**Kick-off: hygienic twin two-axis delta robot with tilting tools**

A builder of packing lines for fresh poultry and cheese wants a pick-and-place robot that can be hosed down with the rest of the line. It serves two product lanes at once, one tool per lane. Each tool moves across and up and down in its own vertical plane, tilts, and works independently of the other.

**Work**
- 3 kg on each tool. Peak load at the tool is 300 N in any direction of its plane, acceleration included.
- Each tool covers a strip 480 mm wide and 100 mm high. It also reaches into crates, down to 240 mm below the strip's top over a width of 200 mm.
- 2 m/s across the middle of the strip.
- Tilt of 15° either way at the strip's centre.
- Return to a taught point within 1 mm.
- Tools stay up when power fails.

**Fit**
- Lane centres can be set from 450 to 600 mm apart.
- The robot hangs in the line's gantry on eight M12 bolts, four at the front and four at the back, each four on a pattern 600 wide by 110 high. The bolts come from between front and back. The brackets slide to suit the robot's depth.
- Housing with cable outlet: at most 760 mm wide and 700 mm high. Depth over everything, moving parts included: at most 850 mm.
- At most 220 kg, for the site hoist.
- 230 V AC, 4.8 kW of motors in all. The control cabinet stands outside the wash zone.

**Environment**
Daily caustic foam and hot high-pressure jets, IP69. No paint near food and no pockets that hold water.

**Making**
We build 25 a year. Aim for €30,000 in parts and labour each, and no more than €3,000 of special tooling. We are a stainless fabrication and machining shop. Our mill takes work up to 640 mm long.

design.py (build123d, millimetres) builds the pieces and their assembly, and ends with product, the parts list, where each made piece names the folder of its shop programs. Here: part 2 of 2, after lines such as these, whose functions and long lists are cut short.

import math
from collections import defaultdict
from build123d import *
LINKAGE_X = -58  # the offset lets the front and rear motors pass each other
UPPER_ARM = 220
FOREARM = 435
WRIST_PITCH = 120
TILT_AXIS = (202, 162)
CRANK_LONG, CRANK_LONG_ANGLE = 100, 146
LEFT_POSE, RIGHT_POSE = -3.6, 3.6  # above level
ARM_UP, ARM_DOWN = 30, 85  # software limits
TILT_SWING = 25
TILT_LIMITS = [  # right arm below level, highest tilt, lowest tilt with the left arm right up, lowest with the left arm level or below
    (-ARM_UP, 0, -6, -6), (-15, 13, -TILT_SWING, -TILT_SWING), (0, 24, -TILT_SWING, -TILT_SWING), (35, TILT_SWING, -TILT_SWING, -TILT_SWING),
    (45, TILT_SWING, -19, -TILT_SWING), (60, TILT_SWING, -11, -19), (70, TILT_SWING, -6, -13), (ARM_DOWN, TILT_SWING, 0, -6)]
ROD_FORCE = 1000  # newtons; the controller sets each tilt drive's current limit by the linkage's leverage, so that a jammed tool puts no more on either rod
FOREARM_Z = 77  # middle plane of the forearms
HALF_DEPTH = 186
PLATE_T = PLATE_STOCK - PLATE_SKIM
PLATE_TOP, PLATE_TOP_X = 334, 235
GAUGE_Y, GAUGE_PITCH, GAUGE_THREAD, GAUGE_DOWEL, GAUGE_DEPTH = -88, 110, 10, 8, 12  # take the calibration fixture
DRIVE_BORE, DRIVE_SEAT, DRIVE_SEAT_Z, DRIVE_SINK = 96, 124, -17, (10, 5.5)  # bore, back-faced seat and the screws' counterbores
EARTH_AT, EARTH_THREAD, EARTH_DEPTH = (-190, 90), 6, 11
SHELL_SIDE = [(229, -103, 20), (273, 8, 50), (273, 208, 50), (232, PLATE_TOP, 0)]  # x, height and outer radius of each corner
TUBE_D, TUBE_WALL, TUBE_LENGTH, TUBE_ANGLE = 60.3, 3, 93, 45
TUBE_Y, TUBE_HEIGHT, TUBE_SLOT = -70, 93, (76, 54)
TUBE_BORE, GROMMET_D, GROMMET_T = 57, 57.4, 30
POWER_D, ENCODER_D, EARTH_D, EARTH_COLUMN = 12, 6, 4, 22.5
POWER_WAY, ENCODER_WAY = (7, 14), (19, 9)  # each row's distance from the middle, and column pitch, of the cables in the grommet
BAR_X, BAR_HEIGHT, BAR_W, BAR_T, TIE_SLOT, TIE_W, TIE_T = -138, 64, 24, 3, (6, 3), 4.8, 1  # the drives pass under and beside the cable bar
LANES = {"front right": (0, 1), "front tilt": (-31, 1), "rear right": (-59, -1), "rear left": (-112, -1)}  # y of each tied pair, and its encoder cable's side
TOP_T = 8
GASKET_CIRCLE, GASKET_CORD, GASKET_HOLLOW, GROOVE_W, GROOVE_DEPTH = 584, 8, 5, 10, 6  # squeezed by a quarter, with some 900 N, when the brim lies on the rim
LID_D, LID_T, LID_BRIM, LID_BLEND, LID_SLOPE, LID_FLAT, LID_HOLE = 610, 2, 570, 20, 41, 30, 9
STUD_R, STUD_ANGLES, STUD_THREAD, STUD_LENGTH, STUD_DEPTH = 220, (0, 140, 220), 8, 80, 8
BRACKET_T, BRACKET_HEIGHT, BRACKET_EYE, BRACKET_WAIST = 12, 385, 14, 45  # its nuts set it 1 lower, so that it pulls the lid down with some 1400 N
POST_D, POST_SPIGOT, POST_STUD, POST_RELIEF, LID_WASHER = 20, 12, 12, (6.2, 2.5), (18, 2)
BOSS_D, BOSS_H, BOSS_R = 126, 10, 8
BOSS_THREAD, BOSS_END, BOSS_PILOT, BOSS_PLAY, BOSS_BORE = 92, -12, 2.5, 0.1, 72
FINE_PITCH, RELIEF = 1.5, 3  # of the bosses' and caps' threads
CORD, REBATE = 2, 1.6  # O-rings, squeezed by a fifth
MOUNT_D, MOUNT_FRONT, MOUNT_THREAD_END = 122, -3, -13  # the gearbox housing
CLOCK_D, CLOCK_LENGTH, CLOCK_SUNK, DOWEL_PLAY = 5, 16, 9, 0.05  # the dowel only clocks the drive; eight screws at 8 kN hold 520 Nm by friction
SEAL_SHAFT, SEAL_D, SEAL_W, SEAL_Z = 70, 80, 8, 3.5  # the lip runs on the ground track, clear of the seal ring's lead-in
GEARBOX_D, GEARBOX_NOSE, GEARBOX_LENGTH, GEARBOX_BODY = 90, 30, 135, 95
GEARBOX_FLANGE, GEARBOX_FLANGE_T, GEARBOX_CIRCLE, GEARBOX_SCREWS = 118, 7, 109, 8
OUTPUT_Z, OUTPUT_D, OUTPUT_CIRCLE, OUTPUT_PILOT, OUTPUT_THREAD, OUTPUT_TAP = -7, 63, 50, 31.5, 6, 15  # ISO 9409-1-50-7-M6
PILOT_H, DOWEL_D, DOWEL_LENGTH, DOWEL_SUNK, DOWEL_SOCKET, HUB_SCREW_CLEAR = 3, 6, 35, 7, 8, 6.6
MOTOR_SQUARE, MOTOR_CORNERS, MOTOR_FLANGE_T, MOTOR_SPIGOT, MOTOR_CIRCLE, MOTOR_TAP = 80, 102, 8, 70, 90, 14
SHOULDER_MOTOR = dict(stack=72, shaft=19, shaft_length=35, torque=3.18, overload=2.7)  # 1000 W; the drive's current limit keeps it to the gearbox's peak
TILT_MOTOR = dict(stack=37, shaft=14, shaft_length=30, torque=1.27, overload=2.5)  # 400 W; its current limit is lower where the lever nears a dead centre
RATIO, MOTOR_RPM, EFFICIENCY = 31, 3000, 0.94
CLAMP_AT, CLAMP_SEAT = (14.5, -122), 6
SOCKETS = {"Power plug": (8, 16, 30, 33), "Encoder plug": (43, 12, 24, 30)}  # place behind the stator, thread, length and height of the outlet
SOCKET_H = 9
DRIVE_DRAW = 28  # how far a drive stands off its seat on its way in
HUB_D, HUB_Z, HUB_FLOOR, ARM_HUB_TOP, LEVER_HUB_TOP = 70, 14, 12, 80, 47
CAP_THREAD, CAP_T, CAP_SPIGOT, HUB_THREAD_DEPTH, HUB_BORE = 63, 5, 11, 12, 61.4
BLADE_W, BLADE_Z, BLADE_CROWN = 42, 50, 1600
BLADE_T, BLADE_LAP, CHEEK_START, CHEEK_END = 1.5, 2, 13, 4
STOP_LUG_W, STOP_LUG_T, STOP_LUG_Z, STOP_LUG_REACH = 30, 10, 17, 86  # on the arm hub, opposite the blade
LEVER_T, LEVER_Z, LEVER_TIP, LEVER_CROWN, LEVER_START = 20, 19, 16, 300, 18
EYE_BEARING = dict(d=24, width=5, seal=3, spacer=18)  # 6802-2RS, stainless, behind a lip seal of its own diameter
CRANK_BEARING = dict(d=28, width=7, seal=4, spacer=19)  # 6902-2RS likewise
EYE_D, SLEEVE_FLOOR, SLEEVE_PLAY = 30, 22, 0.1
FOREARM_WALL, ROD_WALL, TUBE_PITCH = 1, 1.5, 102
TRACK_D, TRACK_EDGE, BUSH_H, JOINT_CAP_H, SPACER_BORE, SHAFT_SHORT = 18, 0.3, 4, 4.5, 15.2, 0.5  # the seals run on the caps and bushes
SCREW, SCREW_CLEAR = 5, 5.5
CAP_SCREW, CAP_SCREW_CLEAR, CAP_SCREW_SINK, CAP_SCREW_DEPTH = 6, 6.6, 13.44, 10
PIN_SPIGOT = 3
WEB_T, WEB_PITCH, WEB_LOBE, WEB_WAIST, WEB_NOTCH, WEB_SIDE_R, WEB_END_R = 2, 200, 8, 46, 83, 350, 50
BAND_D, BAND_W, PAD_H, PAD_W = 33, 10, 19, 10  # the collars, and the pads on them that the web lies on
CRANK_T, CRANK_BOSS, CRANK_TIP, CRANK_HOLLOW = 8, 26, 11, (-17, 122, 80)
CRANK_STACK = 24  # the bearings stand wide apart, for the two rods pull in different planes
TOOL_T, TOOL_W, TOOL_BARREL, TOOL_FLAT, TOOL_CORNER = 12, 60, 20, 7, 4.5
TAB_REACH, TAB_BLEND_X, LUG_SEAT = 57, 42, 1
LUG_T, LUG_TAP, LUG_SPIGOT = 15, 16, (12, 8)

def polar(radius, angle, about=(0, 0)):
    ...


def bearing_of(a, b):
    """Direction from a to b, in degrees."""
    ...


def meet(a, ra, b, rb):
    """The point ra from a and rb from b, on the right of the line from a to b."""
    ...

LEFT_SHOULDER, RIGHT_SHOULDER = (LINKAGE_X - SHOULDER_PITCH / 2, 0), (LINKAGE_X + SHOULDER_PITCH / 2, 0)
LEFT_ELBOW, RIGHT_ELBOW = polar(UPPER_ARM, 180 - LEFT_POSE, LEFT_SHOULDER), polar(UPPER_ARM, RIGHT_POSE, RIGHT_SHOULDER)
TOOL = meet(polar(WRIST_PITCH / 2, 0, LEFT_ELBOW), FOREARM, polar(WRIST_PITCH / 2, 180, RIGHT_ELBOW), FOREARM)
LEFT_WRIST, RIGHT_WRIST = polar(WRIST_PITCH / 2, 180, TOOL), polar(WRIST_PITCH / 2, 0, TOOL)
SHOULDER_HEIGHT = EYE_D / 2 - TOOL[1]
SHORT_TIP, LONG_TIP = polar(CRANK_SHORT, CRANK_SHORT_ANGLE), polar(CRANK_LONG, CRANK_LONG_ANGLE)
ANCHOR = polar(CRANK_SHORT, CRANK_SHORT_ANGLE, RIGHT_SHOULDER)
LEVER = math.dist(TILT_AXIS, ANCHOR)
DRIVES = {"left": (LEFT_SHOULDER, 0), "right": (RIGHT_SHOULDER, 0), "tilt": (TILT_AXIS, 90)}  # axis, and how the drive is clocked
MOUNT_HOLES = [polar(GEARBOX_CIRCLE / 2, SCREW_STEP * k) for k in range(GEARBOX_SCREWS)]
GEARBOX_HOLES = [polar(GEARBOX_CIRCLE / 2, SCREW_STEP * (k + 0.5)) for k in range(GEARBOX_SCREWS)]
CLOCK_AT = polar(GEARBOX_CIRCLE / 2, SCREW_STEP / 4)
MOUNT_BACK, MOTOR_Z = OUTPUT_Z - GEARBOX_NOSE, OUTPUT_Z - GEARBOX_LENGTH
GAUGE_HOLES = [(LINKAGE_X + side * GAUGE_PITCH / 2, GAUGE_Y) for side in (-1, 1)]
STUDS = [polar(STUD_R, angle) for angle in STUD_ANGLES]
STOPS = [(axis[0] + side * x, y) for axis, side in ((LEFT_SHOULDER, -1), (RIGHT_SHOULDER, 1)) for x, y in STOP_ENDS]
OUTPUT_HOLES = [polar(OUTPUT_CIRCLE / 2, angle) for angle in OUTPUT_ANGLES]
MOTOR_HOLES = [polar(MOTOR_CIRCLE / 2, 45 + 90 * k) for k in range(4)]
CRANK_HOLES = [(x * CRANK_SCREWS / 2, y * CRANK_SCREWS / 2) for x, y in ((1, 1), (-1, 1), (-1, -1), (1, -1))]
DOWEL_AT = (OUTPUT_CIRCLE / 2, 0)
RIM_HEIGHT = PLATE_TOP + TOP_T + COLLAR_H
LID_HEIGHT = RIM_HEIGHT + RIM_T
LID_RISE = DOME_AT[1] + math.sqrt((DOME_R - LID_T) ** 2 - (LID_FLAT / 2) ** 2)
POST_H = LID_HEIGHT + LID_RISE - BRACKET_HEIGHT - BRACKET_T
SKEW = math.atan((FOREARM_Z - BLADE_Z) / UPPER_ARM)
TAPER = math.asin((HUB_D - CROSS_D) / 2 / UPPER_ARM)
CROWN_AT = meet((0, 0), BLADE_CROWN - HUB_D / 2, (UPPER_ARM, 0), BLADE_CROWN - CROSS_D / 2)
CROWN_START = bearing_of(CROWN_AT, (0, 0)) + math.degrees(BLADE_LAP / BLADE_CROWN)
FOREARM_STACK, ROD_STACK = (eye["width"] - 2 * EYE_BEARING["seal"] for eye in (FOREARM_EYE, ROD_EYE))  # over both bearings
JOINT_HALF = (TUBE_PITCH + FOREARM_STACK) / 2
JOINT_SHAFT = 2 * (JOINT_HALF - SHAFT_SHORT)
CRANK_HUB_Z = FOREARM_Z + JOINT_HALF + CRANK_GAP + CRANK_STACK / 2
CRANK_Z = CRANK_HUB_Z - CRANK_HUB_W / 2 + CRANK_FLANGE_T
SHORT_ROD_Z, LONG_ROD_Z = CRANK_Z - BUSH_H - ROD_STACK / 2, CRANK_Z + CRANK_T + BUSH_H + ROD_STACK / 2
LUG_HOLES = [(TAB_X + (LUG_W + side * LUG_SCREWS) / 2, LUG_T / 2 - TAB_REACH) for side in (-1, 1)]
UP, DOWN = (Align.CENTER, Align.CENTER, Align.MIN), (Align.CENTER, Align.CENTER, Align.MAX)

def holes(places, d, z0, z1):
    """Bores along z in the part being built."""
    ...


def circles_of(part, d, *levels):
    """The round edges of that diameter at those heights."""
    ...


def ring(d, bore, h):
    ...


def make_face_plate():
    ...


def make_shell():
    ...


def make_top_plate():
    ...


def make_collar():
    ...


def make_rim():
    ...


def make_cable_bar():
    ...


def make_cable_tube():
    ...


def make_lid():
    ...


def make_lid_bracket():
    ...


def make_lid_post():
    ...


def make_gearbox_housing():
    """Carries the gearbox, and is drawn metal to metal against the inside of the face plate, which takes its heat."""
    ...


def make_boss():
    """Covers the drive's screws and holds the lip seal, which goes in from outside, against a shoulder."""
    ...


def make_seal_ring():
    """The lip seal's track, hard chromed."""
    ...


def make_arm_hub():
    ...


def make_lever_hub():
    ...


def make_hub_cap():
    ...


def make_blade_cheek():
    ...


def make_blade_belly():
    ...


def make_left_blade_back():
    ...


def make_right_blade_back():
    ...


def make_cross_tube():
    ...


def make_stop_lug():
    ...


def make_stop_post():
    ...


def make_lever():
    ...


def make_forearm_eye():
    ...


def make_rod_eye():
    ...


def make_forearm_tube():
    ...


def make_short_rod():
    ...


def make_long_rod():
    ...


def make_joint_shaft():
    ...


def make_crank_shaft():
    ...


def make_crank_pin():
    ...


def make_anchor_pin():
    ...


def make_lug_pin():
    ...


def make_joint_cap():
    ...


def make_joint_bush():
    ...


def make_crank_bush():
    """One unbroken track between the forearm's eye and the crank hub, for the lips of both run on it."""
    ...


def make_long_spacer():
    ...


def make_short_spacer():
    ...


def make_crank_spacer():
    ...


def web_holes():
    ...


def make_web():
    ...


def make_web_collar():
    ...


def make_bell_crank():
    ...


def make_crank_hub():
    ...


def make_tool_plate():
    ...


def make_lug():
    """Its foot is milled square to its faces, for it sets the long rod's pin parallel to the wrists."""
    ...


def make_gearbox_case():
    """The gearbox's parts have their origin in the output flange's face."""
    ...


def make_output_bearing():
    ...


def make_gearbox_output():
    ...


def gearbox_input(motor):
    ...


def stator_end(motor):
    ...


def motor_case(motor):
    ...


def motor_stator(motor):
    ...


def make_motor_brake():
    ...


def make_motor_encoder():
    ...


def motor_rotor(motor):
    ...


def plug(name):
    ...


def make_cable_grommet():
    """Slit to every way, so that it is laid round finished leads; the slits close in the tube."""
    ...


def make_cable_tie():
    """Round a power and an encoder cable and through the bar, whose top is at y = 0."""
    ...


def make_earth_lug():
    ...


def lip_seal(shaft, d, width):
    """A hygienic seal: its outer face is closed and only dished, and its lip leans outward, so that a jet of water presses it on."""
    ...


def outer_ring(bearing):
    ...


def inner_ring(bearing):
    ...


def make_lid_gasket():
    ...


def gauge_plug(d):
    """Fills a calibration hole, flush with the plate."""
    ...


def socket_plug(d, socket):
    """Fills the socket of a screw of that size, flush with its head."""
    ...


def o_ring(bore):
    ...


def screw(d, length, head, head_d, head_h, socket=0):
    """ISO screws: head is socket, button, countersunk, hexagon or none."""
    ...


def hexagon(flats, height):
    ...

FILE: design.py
def make_nut(domed=False):
    with BuildPart() as part:
        add(hexagon(13, 6.4 if domed else 6.8))
        if domed:
            with Locations((0, 0, 6.4)):
                Cylinder(6.15, 9.6, align=UP)
            fillet(circles_of(part, 12.3, 16), 6)
        holes([(0, 0)], 8, 0, 9.6)
    return part.part


def pin(d, length):
    with BuildPart() as part:
        Cylinder(d / 2, length, align=UP)
        chamfer(part.edges().filter_by(GeomType.CIRCLE), d / 10)
    return part.part


# Putting it together: each copy's place and body, the joins, the joints and the order
places, bodies = defaultdict(list), defaultdict(list, frame=[])
joins, joints, loops, couples, drives, tools, order, cables = [], [], [], [], [], [], [], []
X, Y, Z = Vector(1, 0, 0), Vector(0, 1, 0), Vector(0, 0, 1)
FLIP = Rot(180, 0, 0)
HOUSING = Pos(0, 0, SHOULDER_HEIGHT)
# The rear linkage is the front one turned half round
FACES = {"front": HOUSING * Pos(0, -HALF_DEPTH, 0) * Rot(90, 0, 0), "rear": HOUSING * Rot(0, 0, 180) * Pos(0, -HALF_DEPTH, 0) * Rot(90, 0, 0)}


def at(frame, *point):
    return [round(v, 4) for v in (frame * Pos(*point)).position]


def way(frame, vector):
    return [round(v, 5) for v in (frame * Pos(vector)).position - frame.position]


def axes(origin, x, z):
    return Plane(origin, x_dir=x, z_dir=z).location


def copy(piece, place, body="frame"):
    places[piece].append(place)
    bodies[body].append(f"{piece}-{len(places[piece])}")
    return bodies[body][-1]


def put(names, frame=None, vector=Z, travel=0):
    step = {"put": [names] if isinstance(names, str) else list(names)}
    return step if frame is None else {**step, "from": way(frame, vector), "travel": travel}


def fit(piece, spots, body="frame", travel=40):
    """A step that brings copies in along their own axis, as a screw comes."""
    return put([copy(piece, spot, body) for spot in spots], spots[0], Z, travel)


def lead_in(piece, spot, *moves):
    """A step for a copy inside the housing: off its seat, then by these moves out through the top."""
    return {"put": [copy(piece, spot)], "path": [way(spot, Z * 30), *(list(move) for move in moves), list(Z * PLATE_TOP)]}


def join(how, one, *others):
    joins.extend([one, other, how] for other in others)


def hinge(name, on, moves, frame, sense=1, **more):
    joints.append({"name": name, "type": "hinge", "on": on, "moves": moves, "at": at(frame, 0, 0, 0), "axis": way(frame, Z * sense), **more})


def loop(one, other, frame):
    loops.append({"between": [one, other], "at": at(frame, 0, 0, 0), "axis": way(frame, Z)})


def build_housing():
    """TIG welded with argon backing, ground flush and polished. The open trough and the crown are each machined after welding, and then joined."""
    plates = [copy("Face plate", face) for face in FACES.values()]
    shell, bar = copy("Shell", HOUSING * Rot(90, 0, 0)), copy("Cable bar", HOUSING * Pos(BAR_X, 0, BAR_HEIGHT))
    top, collar, rim = (copy(piece, HOUSING * Pos(0, 0, z)) for piece, z in (("Top plate", PLATE_TOP), ("Collar", PLATE_TOP + TOP_T), ("Rim", RIM_HEIGHT)))
    mouth = HOUSING * Pos(-SHELL_SIDE[1][0], TUBE_Y, TUBE_HEIGHT) * Rot(0, -TUBE_ANGLE, 0)
    tube = copy("Cable tube", mouth)
    join("weld", shell, *plates, top, tube)
    stops = [[copy("Stop post", face * Pos(*stop, 0)) for stop in STOPS] for face in FACES.values()]
    for plate, posts in zip(plates, stops):
        join("weld", plate, *posts)
    join("weld", bar, *plates)
    join("weld", top, *plates, collar)
    join("weld", collar, rim)
    earth = FACES["front"] * Pos(*EARTH_AT, -PLATE_T) * FLIP
    order.extend([put(plates[0]), put(shell, HOUSING, Y, 40), put(bar, HOUSING, Y, 40), put(plates[1], HOUSING, Y, 40), put(tube, mouth, Z, 60),
                  *(put(posts, face, Z, 40) for posts, face in zip(stops, FACES.values())),
                  {"group": "crown", "steps": [put(top), put(collar, HOUSING, Z, 60), put(rim, HOUSING, Z, 60)]}, put("@crown", HOUSING, Z, 60),
                  *(lead_in(piece, earth * Pos(0, 0, z), Vector(100, 60, 0)) for piece, z in (("Earth lug", 0), ("Earth washer", 1), ("Earth screw", 1.7)))])
    return mouth, tube, bar


def plug_gauge_holes():
    """Closes the calibration holes once the fixture is off."""
    for number, face in enumerate(FACES.values(), 1):
        for piece, spots in (("Wide gauge plug", GAUGE_HOLES), ("Narrow gauge plug", [(LINKAGE_X, GAUGE_Y)])):
            order.append(fit(piece, [face * Pos(*spot, 0) for spot in spots]))
            join("press", f"Face plate-{number}", *order[-1]["put"])


def build_lid():
    studs = [HOUSING * Pos(*stud) for stud in STUDS]
    top = HOUSING * Pos(0, 0, LID_HEIGHT + LID_RISE + LID_T)
    bracket, post = copy("Lid bracket", HOUSING * Pos(0, 0, BRACKET_HEIGHT)), copy("Lid post", HOUSING * Pos(0, 0, BRACKET_HEIGHT + BRACKET_T))
    join("weld", bracket, post)
    order.extend([fit("Lid stud", [stud * Pos(0, 0, PLATE_TOP + TOP_T - STUD_DEPTH + STUD_LENGTH) for stud in studs], travel=100),
                  *(fit("Stud nut", [stud * Pos(0, 0, z) for stud in studs], travel=100) for z in (PLATE_TOP + TOP_T, BRACKET_HEIGHT - 8.4)),
                  fit("Stud washer", [stud * Pos(0, 0, BRACKET_HEIGHT - 1.6) for stud in studs]),
                  {"group": "lid bracket", "steps": [put(bracket), put(post, HOUSING, Z, 20)]}, put("@lid bracket", HOUSING, Z, 60),
                  *(fit(piece, [stud * Pos(0, 0, BRACKET_HEIGHT + BRACKET_T + z) for stud in studs]) for piece, z in (("Stud washer", 0), ("Stud nut", 1.6))),
                  fit("Lid gasket", [HOUSING * Pos(0, 0, LID_HEIGHT - GROOVE_DEPTH / 2)], travel=150), fit("Lid", [HOUSING * Pos(0, 0, LID_HEIGHT)], travel=150),
                  fit("Sealing washer", [top]), fit("Lid nut", [top * Pos(0, 0, LID_WASHER[1])])])


def build_drive(side, which, body, angle, sense, limits):
    """One drive, built on the bench, let in through the top, and screwed to the face plate from outside."""
    face, (axis, clocked), name = FACES[side], DRIVES[which], f"{side} {which}"
    spec, prefix = (TILT_MOTOR, "Tilt ") if which == "tilt" else (SHOULDER_MOTOR, "")
    fixed, turning = (face * Pos(*axis) * Rot(0, 0, a) for a in (clocked, angle))
    gear, motor, end, rotor_body = fixed * Pos(0, 0, OUTPUT_Z), fixed * Pos(0, 0, MOTOR_Z), stator_end(spec), f"{name} rotor"
    housing, clock = copy("Gearbox housing", fixed), copy("Clocking dowel", fixed * Pos(*CLOCK_AT, DRIVE_SEAT_Z - CLOCK_SUNK))
    output, sun = copy("Gearbox output", turning * Pos(0, 0, OUTPUT_Z), body), copy(f"{prefix}gearbox input".capitalize(), gear, rotor_body)
    gearbox = [copy("Gearbox case", gear), output, sun, *(copy("Gearbox output race", gear * Pos(0, 0, z)) for z in (-22, -36))]
    case, rotor, *inside = (copy(f"{prefix}motor {part}".capitalize(), motor * Pos(0, 0, z), on) for part, z, on in (
        ("case", 0, "frame"), ("rotor", 0, rotor_body), ("stator", end, "frame"), ("brake", end - 42, "frame"), ("encoder", end - 46, "frame")))
    across = gear * Pos(CLAMP_AT[0], 0, CLAMP_AT[1]) * Rot(-90, 0, 0)
    join("press", housing, clock)
    join("clamp", sun, rotor)
    order.append({"group": f"{name} drive", "steps": [
        put(housing), put(clock, fixed, Z, 20), put(gearbox, fixed, -Z, 60),
        fit("Gearbox screw", [fixed * Pos(*hole, MOUNT_BACK - GEARBOX_FLANGE_T) * FLIP for hole in GEARBOX_HOLES], travel=120), put([case, rotor, *inside], fixed, -Z, 60),
        fit("Motor washer", [motor * Pos(*hole, -MOTOR_FLANGE_T) * FLIP for hole in MOTOR_HOLES], travel=170),
        fit("Gearbox screw", [motor * Pos(*hole, -MOTOR_FLANGE_T - 1) * FLIP for hole in MOTOR_HOLES], travel=180),
        fit("Clamp screw", [across * Pos(0, 0, CLAMP_SEAT)], rotor_body, 60), fit("Access plug", [across * Pos(0, 0, MOTOR_SQUARE / 2)])]})
    moves = [Z * -DRIVE_DRAW, *([] if which == "right" else [X * -axis[0]]), Y * (LID_HEIGHT + MOUNT_D - axis[1])]  # the outer drives go down in the middle, and then sideways
    boss = copy("Boss", fixed)
    order.extend([{"put": [f"@{name} drive"], "path": [way(face, move) for move in moves]},
                  fit("Drive screw", [fixed * Pos(*hole, -DRIVE_SINK[1]) for hole in MOUNT_HOLES]),
                  {"group": f"{name} boss", "steps": [put(boss), put(copy("Boss O-ring", fixed * Pos(0, 0, REBATE / 2)), fixed, -Z, 30)]}, put(f"@{name} boss", face, Z, 30)])
    order.extend([fit("Hub dowel", [turning * Pos(*DOWEL_AT, OUTPUT_Z - DOWEL_SUNK)], body), fit("Seal ring", [turning], body),
                  fit("Lip seal", [fixed * Pos(0, 0, SEAL_Z)], travel=30)])
    join("press", boss, *order[-1]["put"])
    joint = f"{name} shoulder" if which != "tilt" else name
    hinge(joint, "frame", body, turning, sense, range=limits, **({"limits_by_pose": TILT_LIMITS, "rod_newtons": ROD_FORCE} if which == "tilt" else {}))
    hinge(rotor_body, "frame", rotor_body, motor, sense)
    couples.append({"follows": rotor_body, "drive": joint, "ratio": RATIO, "between": [sun, output], "unit": True})
    rated = spec["torque"] * RATIO * EFFICIENCY
    drives.append({"joint": joint, "by": [case, rotor], "rated": round(rated), "peak": round(rated * spec["overload"]), "speed": MOTOR_RPM * 6 // RATIO, "brake": True})
    return turning, motor * Pos(0, 0, end)


def hub_ring(frame, body):
    return put(copy("Hub O-ring", frame * Pos(0, 0, HUB_Z + REBATE / 2), body), frame, -Z, 20)


def close_hub(frame, top, body):
    return [fit("Hub screw", [frame * Pos(*hole, HUB_Z + HUB_FLOOR) for hole in OUTPUT_HOLES], body, 100),
            fit("Hub O-ring", [frame * Pos(0, 0, top - REBATE / 2)], body, 20), fit("Hub cap", [frame * Pos(0, 0, top)], body, 20)]


def bearings(seat, frame, stack, body, shaft_body, bearing=EYE_BEARING, prefix=""):
    """The first bearing is pressed to the shoulder, the second until its inner ring meets the spacer; a lip seal closes each end."""
    steps, seals = [], []
    for end in (frame, frame * FLIP):
        spot = end * Pos(0, 0, stack / 2 - bearing["width"])
        outer, inner = (copy(f"{prefix}bearing {part} ring".capitalize(), spot, on) for part, on in (("outer", body), ("inner", shaft_body)))
        steps.append(put([outer, inner], end, Z, 20))
        seals.append(fit(f"{prefix or 'Eye '}seal", [end * Pos(0, 0, stack / 2)], body, 10))
        join("press", seat, outer, *seals[-1]["put"])
    piece = f"{prefix}spacer" if prefix else {FOREARM_STACK: "Long spacer", ROD_STACK: "Short spacer"}[stack]
    return [steps[0], put(copy(piece, frame * Pos(0, 0, bearing["width"] - stack / 2), shaft_body), frame, -Z, 30), steps[1], *seals]


def plugged(piece, spots, head, body, travel=20):
    """Socket screws on the washed side; a plug, bonded in with food-grade silicone, fills each socket."""
    steps = [fit(piece, spots, body, travel), fit(f"{piece} plug", [spot * Pos(0, 0, head) for spot in spots], body, 10)]
    for one, other in zip(steps[0]["put"], steps[1]["put"]):
        join("press", one, other)
    return steps


def cap(frame, z, body):
    return [fit("Joint cap", [frame * Pos(0, 0, z)], body, 8), *plugged("Cap screw", [frame * Pos(0, 0, z + JOINT_CAP_H)], 0, body, 15)]


def bush(frame, z, body, vector=Z, travel=10):
    return put(copy("Joint bush", frame * Pos(0, 0, z), body), frame, vector, travel)


def weld_link(frame, length, tube_piece, eye_piece, stack, body, shaft_bodies, collars=()):
    """A tube welded all round into two eyes, the last seam closed when it has cooled; the seats are then bored to the link's length, and take their bearings."""
    ends = [frame, frame * Pos(length, 0, 0) * Rot(0, 0, 180)]
    tube, eyes = copy(tube_piece, frame * Pos(SLEEVE_FLOOR, 0, 0) * Rot(0, 90, 0), body), [copy(eye_piece, end, body) for end in ends]
    join("weld", tube, *eyes, *collars)
    steps = [put(tube), *(put(collar, frame, X * sign, length / 2) for collar, sign in zip(collars, (-1, 1))), *(put(name, end, -X, 50) for name, end in zip(eyes, ends))]
    return steps + [step for name, end, on in zip(eyes, ends, shaft_bodies) for step in bearings(name, end, stack, body, on)]


def build_forearm(frame, up, body, shaft_bodies):
    """The groups of its two legs, which slide onto the shafts from both sides, and the steps that then screw the web on."""
    groups = []
    for out, leg in ((1, "outer"), (-1, "inner")):
        line = frame * Pos(0, 0, out * TUBE_PITCH / 2)
        spots = [line * axes(((FOREARM + k * WEB_PITCH) / 2, 0, 0), Z * out, Z.cross(Y) * out * up) for k in (-1, 1)]
        steps = weld_link(line, FOREARM, "Forearm tube", "Forearm eye", FOREARM_STACK, body, shaft_bodies, [copy("Web collar", spot, body) for spot in spots])
        steps += [bush(line * Pos(x, 0, 0) * (FLIP if out > 0 else Pos()), FOREARM_STACK / 2, on) for x, on in zip((0, FOREARM), shaft_bodies)]
        groups.append({"group": f"{body} {leg} leg", "steps": steps})
    web = frame * axes((FOREARM / 2, up * PAD_H, 0), X, Y * up)
    return groups, [fit("Web", [web], body, 20), fit("Short hexagon screw", [web * Pos(*hole, WEB_T) for hole in web_holes()], body, 20)]


def build_upper_arm(frame, up, back_piece, body):
    hub_name, tube = copy("Arm hub", frame, body), copy("Cross tube", frame * Pos(UPPER_ARM, 0, FOREARM_Z), body)
    lug = copy("Stop lug", frame * Pos(0, 0, STOP_LUG_Z), body)
    join("weld", hub_name, lug)
    along = Vector(math.cos(SKEW), 0, math.sin(SKEW))
    cheeks = [copy("Blade cheek", frame * axes((0, 0, BLADE_Z + k * (BLADE_W - BLADE_T / math.cos(SKEW)) / 2), along, along.cross(Y * up)), body) for k in (-1, 1)]
    rising = Vector(math.cos(TAPER), up * math.sin(TAPER), 0)
    start = Vector(math.sin(TAPER), -up * math.cos(TAPER), 0) * (HUB_D + BLADE_T) / 2 - rising * BLADE_LAP
    belly = copy("Blade belly", frame * axes(start + Z * (BLADE_Z + start.X * math.tan(SKEW)), rising, rising.cross(Z)), body)
    (u, w), (nx, ny) = polar(BLADE_CROWN, CROWN_START, CROWN_AT), polar(1, CROWN_START)
    back = copy(back_piece, frame * axes((u, up * w, BLADE_Z + u * math.tan(SKEW)), (ny, -up * nx, 0), (nx, up * ny, 0)), body)
    for sheet in (belly, back):
        join("weld", sheet, hub_name, tube, *cheeks)
    for cheek in cheeks:
        join("weld", cheek, hub_name, tube)
    return {"group": body, "steps": [put(hub_name), put(lug, frame, -X, 30), put(cheeks, frame, along, 40), put(tube, frame, X, 30), put(belly, frame, Y * -up, 30), put(back, frame, Y * up, 30), hub_ring(frame, body)]}


def build_tool(face, body):
    frame, head = face * axes((*TOOL, FOREARM_Z), X, Y), face * Pos(*polar(CRANK_LONG, CRANK_LONG_ANGLE, RIGHT_WRIST), FOREARM_Z + TAB_REACH)
    tools.append({"on": copy("Tool plate", frame, body), "at": at(frame, 0, 0, -TOOL_T / 2), "payload_kg": 3})
    return {"group": body, "steps": [put(tools[-1]["on"]), put(copy("Lug", head, body), frame, Z, 20),
                                     fit("Long hexagon screw", [frame * Pos(*hole, -TOOL_T / 2) * FLIP for hole in LUG_HOLES], body, 30),
                                     fit("Lug pin", [head], body, 15), fit("Lug pin screw", [head * Pos(0, 0, -LUG_T) * FLIP], body, 30)]}


def build_crank(frame, body, arm):
    plate, centre = frame * Pos(0, 0, CRANK_Z), frame * Pos(0, 0, CRANK_HUB_Z)
    hub_name = copy("Crank hub", centre, body)
    return {"group": body, "steps": [
        put(hub_name), *bearings(hub_name, centre, CRANK_STACK, body, arm, CRANK_BEARING, "Crank "), fit("Bell crank", [plate], body, 30),
        *plugged("Crank screw", [plate * Pos(*hole, CRANK_T) for hole in CRANK_HOLES], 2.75, body),
        fit("Crank pin", [plate * Pos(*SHORT_TIP, PIN_SPIGOT) * FLIP], body, 10), fit("Crank pin screw", [plate * Pos(*SHORT_TIP, CRANK_T)], body, 20),
        fit("Crank pin", [plate * Pos(*LONG_TIP, CRANK_T - PIN_SPIGOT)], body, 10), *plugged("Cap screw", [plate * Pos(*LONG_TIP) * FLIP], 0, body)]}


def build_linkage(side, left, right, tilt):
    face = FACES[side]
    arm_l, arm_r, fore_l, fore_r, tool, lever, crank, short, long = (f"{side} {name}" for name in (
        "left arm", "right arm", "left forearm", "right forearm", "tool plate", "lever", "crank", "short rod", "long rod"))
    elbow_l, elbow_r, wrist_l, wrist_r = (face * Pos(*point, FOREARM_Z) for point in (LEFT_ELBOW, RIGHT_ELBOW, LEFT_WRIST, RIGHT_WRIST))
    line_l, line_r = elbow_l * Rot(0, 0, bearing_of(LEFT_ELBOW, LEFT_WRIST)), elbow_r * Rot(0, 0, bearing_of(RIGHT_ELBOW, RIGHT_WRIST))
    line_short = face * Pos(*ANCHOR, SHORT_ROD_Z) * Rot(0, 0, RIGHT_POSE)
    line_long = face * Pos(*polar(CRANK_LONG, CRANK_LONG_ANGLE, RIGHT_ELBOW), LONG_ROD_Z) * Rot(0, 0, bearing_of(RIGHT_ELBOW, RIGHT_WRIST))
    short_end, long_end, pivot = line_short * Pos(UPPER_ARM, 0, 0), line_long * Pos(FOREARM, 0, 0), face * Pos(*RIGHT_ELBOW, CRANK_HUB_Z)

    def shaft_in(frame, body, piece="Joint shaft"):
        return fit(piece, [frame * Pos(0, 0, -JOINT_SHAFT / 2)], body, 160)

    (legs_l, web_l), (legs_r, web_r) = build_forearm(line_l, 1, fore_l, (arm_l, tool)), build_forearm(line_r, -1, fore_r, (arm_r, tool))
    pins = [(wrist_l, tool), (wrist_r, tool), (elbow_l, arm_l), (elbow_r, arm_r)]
    order.extend([build_upper_arm(left, -1, "Left blade back", arm_l), build_upper_arm(right, 1, "Right blade back", arm_r), *legs_l, *legs_r, build_tool(face, tool),
                  {"group": f"{side} linkage", "steps": [  # stacked up along the shafts, so that nothing goes into a fork
                      put("@" + tool), shaft_in(wrist_l, tool), shaft_in(wrist_r, tool), *(put(f"@{fore} inner leg", face, -Z, 40) for fore in (fore_l, fore_r)),
                      shaft_in(elbow_l, arm_l), shaft_in(elbow_r, arm_r, "Crank shaft"), *(step for frame, body in pins for step in cap(frame * FLIP, JOINT_HALF, body)),
                      *(put("@" + name, face, Z, 140) for name in (arm_l, arm_r, f"{fore_l} outer leg", f"{fore_r} outer leg")),
                      *(step for frame, body in pins[:-1] for step in cap(frame, JOINT_HALF, body)), *web_l, *web_r]},
                  put(f"@{side} linkage", face, Z, 60), *close_hub(left, ARM_HUB_TOP, arm_l), *close_hub(right, ARM_HUB_TOP, arm_r)])
    hub_name, blade, anchor = copy("Lever hub", tilt, lever), copy("Lever", tilt * Pos(0, 0, LEVER_Z), lever), copy("Anchor pin", tilt * Pos(LEVER, 0, LEVER_Z + LEVER_T), lever)
    join("weld", blade, hub_name)
    join("press", blade, anchor)
    half = ROD_STACK / 2
    order.extend([{"group": lever, "steps": [put(hub_name), put(blade, tilt, X, 30), put(anchor, tilt, Z, 20),
                                             fit("Anchor screw", [tilt * Pos(LEVER, 0, LEVER_Z) * FLIP], lever, 30), hub_ring(tilt, lever)]},
                  put("@" + lever, face, Z, 160), *close_hub(tilt, LEVER_HUB_TOP, lever),
                  {"group": short, "steps": weld_link(line_short, UPPER_ARM, "Short rod", "Rod eye", ROD_STACK, short, (lever, crank))},
                  bush(line_short * FLIP, half, lever, -Z, 30), put("@" + short, face, Z, 40), *cap(line_short, half, lever), bush(short_end, half, crank),
                  fit("Crank bush", [elbow_r * Pos(0, 0, JOINT_HALF)], arm_r),
                  build_crank(face * Pos(*RIGHT_ELBOW), crank, arm_r), put("@" + crank, face, Z, 40), *cap(pivot, CRANK_STACK / 2, arm_r), *cap(short_end * FLIP, half, crank),
                  {"group": long, "steps": weld_link(line_long, FOREARM, "Long rod", "Rod eye", ROD_STACK, long, (crank, tool))},
                  bush(line_long * FLIP, half, crank, -Z, 30), bush(long_end * FLIP, half, tool, -Z, 30), put("@" + long, face, Z, 40), *cap(line_long, half, crank), *cap(long_end, half, tool)])
    for name, on, moves, frame in (("left elbow", arm_l, fore_l, elbow_l), ("right elbow", arm_r, fore_r, elbow_r), ("right wrist", fore_r, tool, wrist_r),
                                   ("crank pivot", arm_r, crank, pivot), ("anchor", lever, short, line_short), ("long rod head", crank, long, line_long)):
        hinge(f"{side} {name}", on, moves, frame)
    loop(fore_l, tool, wrist_l)
    loop(short, crank, short_end)
    loop(long, tool, long_end)


def lay_cable(d, finish, corners):
    """A fixed cable along these corners, each bent at three and a half diameters' radius."""
    corners = [Vector(*corner) for corner in corners]
    runs = [(b - a).normalized() for a, b in zip(corners, corners[1:])]
    points = [(corners[0], runs[0])]
    for corner, before, after in zip(corners[1:], runs, runs[1:]):
        lead = 3.5 * d * math.tan(math.radians(before.get_angle(after)) / 2)
        points += [(corner - before * lead, before), (corner + after * lead, after)]
    points.append((corners[-1], runs[-1]))
    cables.append({"d": d, "finish": finish, "through": [["frame", [round(v, 2) for v in point], [round(v, 4) for v in run]] for point, run in points]})


def wire(mouth, tube, bar, motors):
    """Plugs the ready-made leads in, ties the long ones to the cable bar, and closes the grommet round them all in the tube's mouth."""
    runs = {  # column and layer in the grommet; for the power and the encoder lead: height of the first bend, x of the bends in its lane, straight run to the plug
        "front left": (1, -1, (52, (), 50), (41, (), 30)),
        "front right": (0, -1, (83, (-147, -123), 25), (71, (-153, -129), 7)),
        "front tilt": (-1, -1, (76, (-169, -79), 39), (73, (-171, -124), 18)),
        "rear tilt": (1, 1, (112, (), 53), (109, (), 29)),
        "rear right": (0, 1, (103, (-159,), 0), (115, (-139, -119), 19)),
        "rear left": (-1, 1, (96, (-166, -59), 14), (127, (-194, -12), 62))}
    leads = (("Power plug", POWER_D, POWER_WAY, -ENCODER_D / 2, "orange rubber"), ("Encoder plug", ENCODER_D, ENCODER_WAY, POWER_D / 2, "green rubber"))
    for name, (column, layer, *ways) in runs.items():
        for (piece, d, (row, pitch), aside, finish), (height, bends, straight) in zip(leads, ways):
            behind, _, outlet, outlet_h = SOCKETS[piece]
            spot = motors[name] * axes((0, MOTOR_SQUARE / 2, -behind), X, Y) * Rot(0, 0, 0 if name in ("rear left", "rear right") else 180)
            order.append(lead_in(piece, spot, X * -math.copysign(90, spot.position.X)))
            start = at(mouth, layer * row, column * pitch, TUBE_LENGTH)
            corners = [(start[0] + start[2] - SHOULDER_HEIGHT - height, start[1], height),
                       *((x, LANES[name][0] + LANES[name][1] * aside, BAR_HEIGHT + BAR_T + d / 2) for x in bends)]
            lay_cable(d, finish, [start, *(at(HOUSING, *corner) for corner in corners), *(at(spot, outlet + run, 0, outlet_h) for run in sorted({straight, 0}, reverse=True))])
    lug = at(places["Earth lug"][0], -22, 0, 3.2)
    lay_cable(EARTH_D, "yellow rubber", [at(mouth, 0, -EARTH_COLUMN, TUBE_LENGTH), at(mouth, 0, -EARTH_COLUMN, -15), (lug[0] - 38, lug[1], lug[2]), lug])
    ties = [copy("Cable tie", HOUSING * axes((BAR_X, y, BAR_HEIGHT + BAR_T), Y * side, X * side)) for y, side in LANES.values()]
    order.extend([{"put": ties, "in_place": "tied"}, fit("Cable grommet", [mouth * Pos(0, 0, TUBE_LENGTH - GROMMET_T)], travel=60)])
    join("tie", bar, *ties)
    join("press", tube, *order[-1]["put"])


def tilt_limits(left, right):
    """The lowest and the highest tilt with the arms so far below level."""
    a, b = next(rows for rows in zip(TILT_LIMITS, TILT_LIMITS[1:]) if right <= rows[1][0])
    _, highest, raised, level = (p + (q - p) * (right - a[0]) / (b[0] - a[0]) for p, q in zip(a, b))
    return level + (raised - level) * max(-left, 0) / ARM_UP, highest


def shoulder_moves(x, drop, tilt=0):
    """Joint values that bring both tool plates to one x, so far below the shoulders, and tilt them as far as the limits allow."""
    move = {}
    for side, sign in (("front", 1), ("rear", -1)):
        wrist_l, wrist_r = (polar(WRIST_PITCH / 2, angle, (sign * x, -drop)) for angle in (180, 0))
        left = bearing_of(LEFT_SHOULDER, meet(LEFT_SHOULDER, UPPER_ARM, wrist_l, FOREARM)) % 360 - 180
        right = -bearing_of(RIGHT_SHOULDER, meet(wrist_r, FOREARM, RIGHT_SHOULDER, UPPER_ARM))
        lowest, highest = tilt_limits(left, right)
        for joint, value in (("left shoulder", left + LEFT_POSE), ("right shoulder", right + RIGHT_POSE), ("tilt", max(lowest, min(sign * tilt, highest)))):
            move[f"{side} {joint}"] = round(value, 1)
    return move


def thread(male, d, pitch, start, end):
    return {"male": male, "d": d, "pitch": pitch, "from": list(start), "to": list(end)}


if __name__ == "__main__":
    cable_way = build_housing()
    outputs, motors = {}, {}
    for which, link, angle, sense, limits in (  # the outer drives go in first; a shoulder counts positive downward
            ("tilt", "lever", bearing_of(TILT_AXIS, ANCHOR), 1, [-TILT_SWING, TILT_SWING]),
            ("left", "left arm", 180 - LEFT_POSE, 1, [LEFT_POSE - ARM_UP, LEFT_POSE + ARM_DOWN]),
            ("right", "right arm", RIGHT_POSE, -1, [RIGHT_POSE - ARM_UP, RIGHT_POSE + ARM_DOWN])):
        for side in FACES:
            outputs[side, which], motors[f"{side} {which}"] = build_drive(side, which, f"{side} {link}", angle, sense, limits)
    wire(*cable_way, motors)
    for side in FACES:
        build_linkage(side, *(outputs[side, which] for which in DRIVES))
    plug_gauge_holes()
    build_lid()

    def copies(name, piece):
        return [place * piece for place in places[name]]

    assembly = Compound(children=[
        *copies("Face plate", make_face_plate()),  # Face plate
        *copies("Shell", make_shell()),  # Shell
        *copies("Top plate", make_top_plate()),  # Top plate
        *copies("Collar", make_collar()),  # Collar
        *copies("Rim", make_rim()),  # Rim
        *copies("Cable tube", make_cable_tube()),  # Cable tube
        *copies("Cable bar", make_cable_bar()),  # Cable bar
        *copies("Lid", make_lid()),  # Lid
        *copies("Lid bracket", make_lid_bracket()),  # Lid bracket
        *copies("Lid post", make_lid_post()),  # Lid post
        *copies("Gearbox housing", make_gearbox_housing()),  # Gearbox housing
        *copies("Boss", make_boss()),  # Boss
        *copies("Seal ring", make_seal_ring()),  # Seal ring
        *copies("Arm hub", make_arm_hub()),  # Arm hub
        *copies("Lever hub", make_lever_hub()),  # Lever hub
        *copies("Hub cap", make_hub_cap()),  # Hub cap
        *copies("Blade cheek", make_blade_cheek()),  # Blade cheek
        *copies("Blade belly", make_blade_belly()),  # Blade belly
        *copies("Left blade back", make_left_blade_back()),  # Left blade back
        *copies("Right blade back", make_right_blade_back()),  # Right blade back
        *copies("Cross tube", make_cross_tube()),  # Cross tube
        *copies("Stop lug", make_stop_lug()),  # Stop lug
        *copies("Stop post", make_stop_post()),  # Stop post
        *copies("Lever", make_lever()),  # Lever
        *copies("Anchor pin", make_anchor_pin()),  # Anchor pin
        *copies("Forearm eye", make_forearm_eye()),  # Forearm eye
        *copies("Forearm tube", make_forearm_tube()),  # Forearm tube
        *copies("Web", make_web()),  # Web
        *copies("Web collar", make_web_collar()),  # Web collar
        *copies("Tool plate", make_tool_plate()),  # Tool plate
        *copies("Lug", make_lug()),  # Lug
        *copies("Lug pin", make_lug_pin()),  # Lug pin
        *copies("Bell crank", make_bell_crank()),  # Bell crank
        *copies("Crank hub", make_crank_hub()),  # Crank hub
        *copies("Crank pin", make_crank_pin()),  # Crank pin
        *copies("Rod eye", make_rod_eye()),  # Rod eye
        *copies("Short rod", make_short_rod()),  # Short rod
        *copies("Long rod", make_long_rod()),  # Long rod
        *copies("Joint shaft", make_joint_shaft()),  # Joint shaft
        *copies("Crank shaft", make_crank_shaft()),  # Crank shaft
        *copies("Joint cap", make_joint_cap()),  # Joint cap
        *copies("Joint bush", make_joint_bush()),  # Joint bush
        *copies("Crank bush", make_crank_bush()),  # Crank bush
        *copies("Long spacer", make_long_spacer()),  # Long spacer
        *copies("Short spacer", make_short_spacer()),  # Short spacer
        *copies("Crank spacer", make_crank_spacer()),  # Crank spacer
        *copies("Gearbox case", make_gearbox_case()),  # Gearbox case
        *copies("Gearbox output", make_gearbox_output()),  # Gearbox output
        *copies("Gearbox input", gearbox_input(SHOULDER_MOTOR)),  # Gearbox input

        *copies("Tilt gearbox input", gearbox_input(TILT_MOTOR)),  # Tilt gearbox input
        *copies("Motor case", motor_case(SHOULDER_MOTOR)),  # Motor case
        *copies("Motor stator", motor_stator(SHOULDER_MOTOR)),  # Motor stator
        *copies("Motor rotor", motor_rotor(SHOULDER_MOTOR)),  # Motor rotor
        *copies("Motor brake", make_motor_brake()),  # Motor brake
        *copies("Motor encoder", make_motor_encoder()),  # Motor encoder
        *copies("Tilt motor case", motor_case(TILT_MOTOR)),  # Tilt motor case
        *copies("Tilt motor stator", motor_stator(TILT_MOTOR)),  # Tilt motor stator
        *copies("Tilt motor rotor", motor_rotor(TILT_MOTOR)),  # Tilt motor rotor
        *copies("Tilt motor brake", make_motor_brake()),  # Tilt motor brake
        *copies("Tilt motor encoder", make_motor_encoder()),  # Tilt motor encoder
        *copies("Cable grommet", make_cable_grommet()),  # Cable grommet
        *copies("Cable tie", make_cable_tie()),  # Cable tie
        *copies("Earth washer", ring(11, 6.4, 0.7)),  # Earth washer
        *copies("Earth lug", make_earth_lug()),  # Earth lug
        *copies("Lip seal", lip_seal(SEAL_SHAFT, SEAL_D, SEAL_W)),  # Lip seal
        *copies("Eye seal", lip_seal(TRACK_D, EYE_BEARING["d"], EYE_BEARING["seal"])),  # Eye seal
        *copies("Crank seal", lip_seal(TRACK_D, CRANK_BEARING["d"], CRANK_BEARING["seal"])),  # Crank seal
        *copies("Lid gasket", make_lid_gasket()),  # Lid gasket
        *copies("Gearbox output race", make_output_bearing()),  # Gearbox output race
        *copies("Power plug", plug("Power plug")),  # Power plug
        *copies("Encoder plug", plug("Encoder plug")),  # Encoder plug
        *copies("Bearing outer ring", outer_ring(EYE_BEARING)),  # Bearing outer ring
        *copies("Bearing inner ring", inner_ring(EYE_BEARING)),  # Bearing inner ring
        *copies("Crank bearing outer ring", outer_ring(CRANK_BEARING)),  # Crank bearing outer ring
        *copies("Crank bearing inner ring", inner_ring(CRANK_BEARING)),  # Crank bearing inner ring
        *copies("Boss O-ring", o_ring(BOSS_D - 2 * CORD)),  # Boss O-ring
        *copies("Hub O-ring", o_ring(HUB_D - 2 * CORD)),  # Hub O-ring
        *copies("Sealing washer", ring(LID_WASHER[0], 8.4, LID_WASHER[1])),  # Sealing washer
        *copies("Wide gauge plug", gauge_plug(GAUGE_THREAD)),  # Wide gauge plug
        *copies("Narrow gauge plug", gauge_plug(GAUGE_DOWEL)),  # Narrow gauge plug
        *copies("Cap screw plug", socket_plug(6, 4)),  # Cap screw plug
        *copies("Crank screw plug", socket_plug(5, 3)),  # Crank screw plug
        *copies("Motor washer", ring(10, 5.3, 1)),  # Motor washer
        *copies("Clocking dowel", pin(CLOCK_D, CLOCK_LENGTH)),  # Clocking dowel
        *copies("Hub dowel", pin(DOWEL_D, DOWEL_LENGTH)),  # Hub dowel
        *copies("Gearbox screw", screw(5, 20, "socket", 8.5, 5, 4)),  # Gearbox screw
        *copies("Drive screw", screw(5, 25, "socket", 8.5, 5, 4)),  # Drive screw
        *copies("Clamp screw", screw(5, 16, "socket", 8.5, 5, 4)),  # Clamp screw
        *copies("Hub screw", screw(6, 45, "socket", 10, 6, 5)),  # Hub screw
        *copies("Cap screw", screw(6, 12, "countersunk", CAP_SCREW_SINK, 0, 4)),  # Cap screw
        *copies("Crank screw", screw(5, 16, "button", 9.5, 2.75, 3)),  # Crank screw
        *copies("Short hexagon screw", screw(5, 8, "hexagon", 8, 3.5)),  # Short hexagon screw
        *copies("Crank pin screw", screw(6, 12, "hexagon", 10, 4)),  # Crank pin screw
        *copies("Lug pin screw", screw(8, 25, "hexagon", 13, 5.3)),  # Lug pin screw
        *copies("Long hexagon screw", screw(8, 25, "hexagon", 13, 5.3)),  # Long hexagon screw
        *copies("Anchor screw", screw(8, 20, "hexagon", 13, 5.3)),  # Anchor screw
        *copies("Earth screw", screw(6, 10, "hexagon", 10, 4)),  # Earth screw
        *copies("Access plug", screw(10, 10, "none", 10, 0, 5)),  # Access plug
        *copies("Lid stud", screw(8, STUD_LENGTH, "none", 8, 0)),  # Lid stud
        *copies("Stud washer", ring(16, 8.4, 1.6)),  # Stud washer
        *copies("Stud nut", make_nut()),  # Stud nut
        *copies("Lid nut", make_nut(domed=True)),  # Lid nut
    ])

    STEEL, TITANIUM = "stainless steel 316", "titanium grade 2"
    GEARBOX = "planetary gearbox 90 mm, two stages 31:1, flange output ISO 9409-1-50, 140 Nm rated, 250 Nm peak, 270 Nm tilting moment, food-grade oil"
    SERVO = "AC servo motor 230 V {} W 3000 rpm {} Nm, 80 mm flange, with 24 V holding brake, absolute encoder and thermal protector"

    def made(name, material=STEEL, finish="stainless steel", **more):
        return {name: {"folder": name.lower().replace(" ", "_"), "material": material, "finish": finish, **more}}

    def bought(name, finish="stainless steel", **more):
        return {"bought": name, "finish": finish, **more}

    pieces = {}
    for name in ("Face plate", "Shell", "Collar", "Rim", "Cable tube", "Cable bar", "Lid", "Lid bracket", "Seal ring", "Blade cheek", "Blade belly", "Left blade back",
                 "Right blade back", "Cross tube", "Lever", "Rod eye", "Short rod", "Long rod", "Joint shaft", "Crank spacer", "Crank pin", "Lug pin", "Joint cap",
                 "Joint bush", "Crank bush", "Long spacer", "Short spacer", "Web", "Bell crank", "Crank hub", "Stop lug", "Stop post"):
        pieces |= made(name)
    for name in ("Forearm eye", "Web collar", "Tool plate", "Lug"):
        pieces |= made(name, TITANIUM)
    for name in ("Crank shaft", "Anchor pin"):
        pieces |= made(name, "stainless steel 420")
    pieces |= made("Forearm tube", TITANIUM, "titanium")
    pieces |= made("Top plate", threads=[thread(False, STUD_THREAD, 1.25, (*stud, TOP_T), (*stud, 0)) for stud in STUDS])
    pieces |= made("Lid post", threads=[thread(True, STUD_THREAD, 1.25, (0, 0, POST_H + POST_STUD), (0, 0, POST_H + POST_RELIEF[1]))])
    pieces |= made("Gearbox housing", "aluminium 6061-T6", "aluminium", threads=[thread(False, BOSS_THREAD, FINE_PITCH, (0, 0, MOUNT_FRONT), (0, 0, MOUNT_THREAD_END))])
    pieces |= made("Boss", threads=[thread(True, BOSS_THREAD, FINE_PITCH, (0, 0, BOSS_END), (0, 0, -BOSS_PILOT - RELIEF))])
    for name, top in (("Arm hub", ARM_HUB_TOP), ("Lever hub", LEVER_HUB_TOP)):
        pieces |= made(name, threads=[thread(False, CAP_THREAD, FINE_PITCH, (0, 0, top), (0, 0, top - HUB_THREAD_DEPTH))])
    pieces |= made("Hub cap", "acetal (POM)", "black plastic", threads=[thread(True, CAP_THREAD, FINE_PITCH, (0, 0, -CAP_SPIGOT), (0, 0, -RELIEF))])
    side, (clamp_x, clamp_z) = MOTOR_SQUARE / 2, CLAMP_AT
    for prefix, spec, watts, grams in (("", SHOULDER_MOTOR, 1000, (900, 1250, 850)), ("Tilt ", TILT_MOTOR, 400, (750, 700, 550))):
        sockets = [thread(True, d, 1, (0, side + SOCKET_H, stator_end(spec) - behind), (0, side, stator_end(spec) - behind)) for behind, d, *_ in SOCKETS.values()]
        for part, finish, mass in zip(("case", "stator", "rotor", "brake", "encoder"), ("black paint", "copper", "steel", "steel", "green plastic"), (*grams, 450, 50)):
            pieces[f"{prefix}motor {part}".capitalize()] = bought(SERVO.format(watts, spec["torque"]), finish, grams=mass, **({"threads": sockets} if part == "case" else {}))
        pieces[f"{prefix}gearbox input".capitalize()] = bought(GEARBOX, "steel", grams=240, threads=[thread(False, SCREW, 0.8, (clamp_x, -0.75, clamp_z), (clamp_x, -14, clamp_z))])
    pieces |= {
        "Gearbox case": bought(GEARBOX, "blue paint", grams=2000, threads=[
            *(thread(False, SCREW, 0.8, (*hole, -GEARBOX_LENGTH), (*hole, MOTOR_TAP - GEARBOX_LENGTH)) for hole in MOTOR_HOLES),
            thread(False, 10, 1.5, (clamp_x, side, clamp_z), (clamp_x, side - 12, clamp_z))]),
        "Gearbox output": bought(GEARBOX, "steel", grams=1100, threads=[thread(False, OUTPUT_THREAD, 1, (*hole, 0), (*hole, -OUTPUT_TAP)) for hole in OUTPUT_HOLES]),
        "Gearbox output race": bought(GEARBOX, "steel", grams=180),
        "Power plug": bought("keyed angled plug M16, 3 phases, earth and brake pair, 630 V 20 A", "nickel", grams=60, threads=[thread(False, 16, 1, (0, 0, 0), (0, 0, SOCKET_H + 0.5))]),
        "Encoder plug": bought("keyed angled plug M12, 8 poles, shielded", "nickel", grams=30, threads=[thread(False, 12, 1, (0, 0, 0), (0, 0, SOCKET_H + 0.5))]),
        "Cable grommet": bought("split multi-cable grommet 57 mm with strain relief and vent membrane, 13 ways, IP69K", "grey rubber", material="rubber EPDM", grams=60),
        "Cable tie": bought("cable tie 4.8 mm", "white plastic", material="PA6", grams=0.5),
        "Earth washer": bought("serrated lock washer DIN 6798 A 6.4", material=STEEL, grams=0.4),
        "Earth lug": bought("ring terminal M6 for 4 mm2 earth wire", "tin", material="copper", grams=4),
        "Lip seal": bought("hygienic rotary shaft seal 70x80x8, closed face, food grade", "light grey plastic", material="rubber FKM", grams=14),
        "Eye seal": bought("rotary shaft seal 18x24x3, food grade", "light grey plastic", material="rubber FKM", grams=0.8),
        "Crank seal": bought("rotary shaft seal 18x28x4, food grade", "light grey plastic", material="rubber FKM", grams=2),
        "Lid gasket": bought("hollow O-ring 576x8, food grade", "grey rubber", material="silicone", grams=65),
        "Boss O-ring": bought("ORING 122x2", "blue rubber", material="rubber EPDM"),
        "Hub O-ring": bought("ORING 66x2", "grey rubber", material="silicone"),
        "Sealing washer": bought("bonded sealing washer M8, stainless with EPDM lip", material=STEEL, grams=3),
        "Wide gauge plug": bought("silicone plug 10x12, food grade", "blue rubber", material="silicone", grams=1.1),
        "Narrow gauge plug": bought("silicone plug 8x12, food grade", "blue rubber", material="silicone", grams=0.7),
        "Cap screw plug": bought("silicone plug for 4 mm hexagon socket, food grade", "blue rubber", material="silicone", grams=0.04),
        "Crank screw plug": bought("silicone plug for 3 mm hexagon socket, food grade", "blue rubber", material="silicone", grams=0.02)}
    pieces |= {f"{name} {part} ring": bought(size, material="stainless steel 420")
               for name, size in (("Bearing", "BEARING 6802"), ("Crank bearing", "BEARING 6902")) for part in ("inner", "outer")}
    pieces |= {name: bought(size, "blackened steel", material="alloy steel 42CrMo4") for name, size in {  # class 12.9; they carry the torque, and lie dry behind the seals
        "Gearbox screw": "ISO4762 M5x20", "Drive screw": "ISO4762 M5x25", "Clamp screw": "ISO4762 M5x16", "Hub screw": "ISO4762 M6x45"}.items()}
    pieces |= {name: bought(size, material=STEEL) for name, size in {  # the screws are A4-80
        "Clocking dowel": "ISO2338 5x16", "Hub dowel": "ISO2338 6x35", "Motor washer": "ISO7089 M5", "Access plug": "ISO4026 M10x10", "Cap screw": "ISO10642 M6x12", "Crank screw": "ISO7380 M5x16",
        "Short hexagon screw": "ISO4017 M5x8", "Crank pin screw": "ISO4017 M6x12", "Lug pin screw": "ISO4017 M8x25", "Long hexagon screw": "ISO4017 M8x25", "Anchor screw": "ISO4017 M8x20",
        "Earth screw": "ISO4017 M6x10", "Lid stud": "ROD M8x80", "Stud nut": "ISO4032 M8", "Stud washer": "ISO7089 M8", "Lid nut": "DIN1587 M8"}.items()}

    product = {
        "name": "Hygienic twin two-axis delta robot with tilt",
        "yearly": 25,
        "pieces": pieces,
        "bodies": dict(bodies),
        "joins": joins,  # also, food-grade threadlocker on the bosses and on every screw but the earth screw
        "joints": joints,
        "loops": loops,
        "couples": couples,
        "drives": drives,
        "tools": tools,
        # Supply rails, all from the control cabinet; the leads run on to it unbroken, in a hose that the installer clamps over the cable tube:
        #   shoulder motors: four servo drives on 230 V AC, each 5.7 A rated and limited to 15.4 A; one orange cable to each motor's power plug, 4 x 1.5 mm2, shielded
        #   tilt motors: two servo drives on 230 V AC, each 2.6 A rated and limited to 6.5 A; the same orange cable
        #   brakes: 24 V DC, 0.4 A each, from the drives' brake outputs; a pair of 0.5 mm2 in the orange cable
        #   encoders: 5 V DC, 0.1 A each, and the 3.6 V backup battery at the drive's end; one green cable from each encoder plug to its drive's feedback input
        #   overload: each winding's thermal protector reports through its encoder lead; each drive has a 10 A breaker in the cabinet
        #   heat: a cycle with 3 kg asks some 30 Nm RMS of a shoulder, and the drives' I2t limit holds that mean; all six then lose some 200 W
        #     through their housings to the face plates, and the skin runs 20 K over the room
        #   earth: 4 mm2 from the cabinet to the lug on the front plate
        #   stop: the cabinet's two-channel stop button and door circuit takes the drives' torque off and drops all six brakes
        "cables": cables,
        "order": order,  # rubber rings are stretched on
        "show": [{"move": shoulder_moves(*pose), "seconds": seconds} for *pose, seconds in (
            (-180, 380, 0, 0.8), (-180, 500, 0, 0.6), (-180, 380, 0, 0.6), (180, 380, 0, 1), (180, 500, 20, 0.7), (180, 380, 0, 0.7), (0, 600, -20, 0.8), (0, 350, 0, 0.8))],
        "carries": [{"on": [tool["on"]], "newtons": 300} for tool in tools],  # payload and moving links in the fastest cycle, in any direction of the plane
        "stands": False,
        "mounted": ["Face plate-1", "Face plate-2"],
        "spec": {"grams": 190000, "volts": 230, "watts": 4800, "ip": 69},
    }
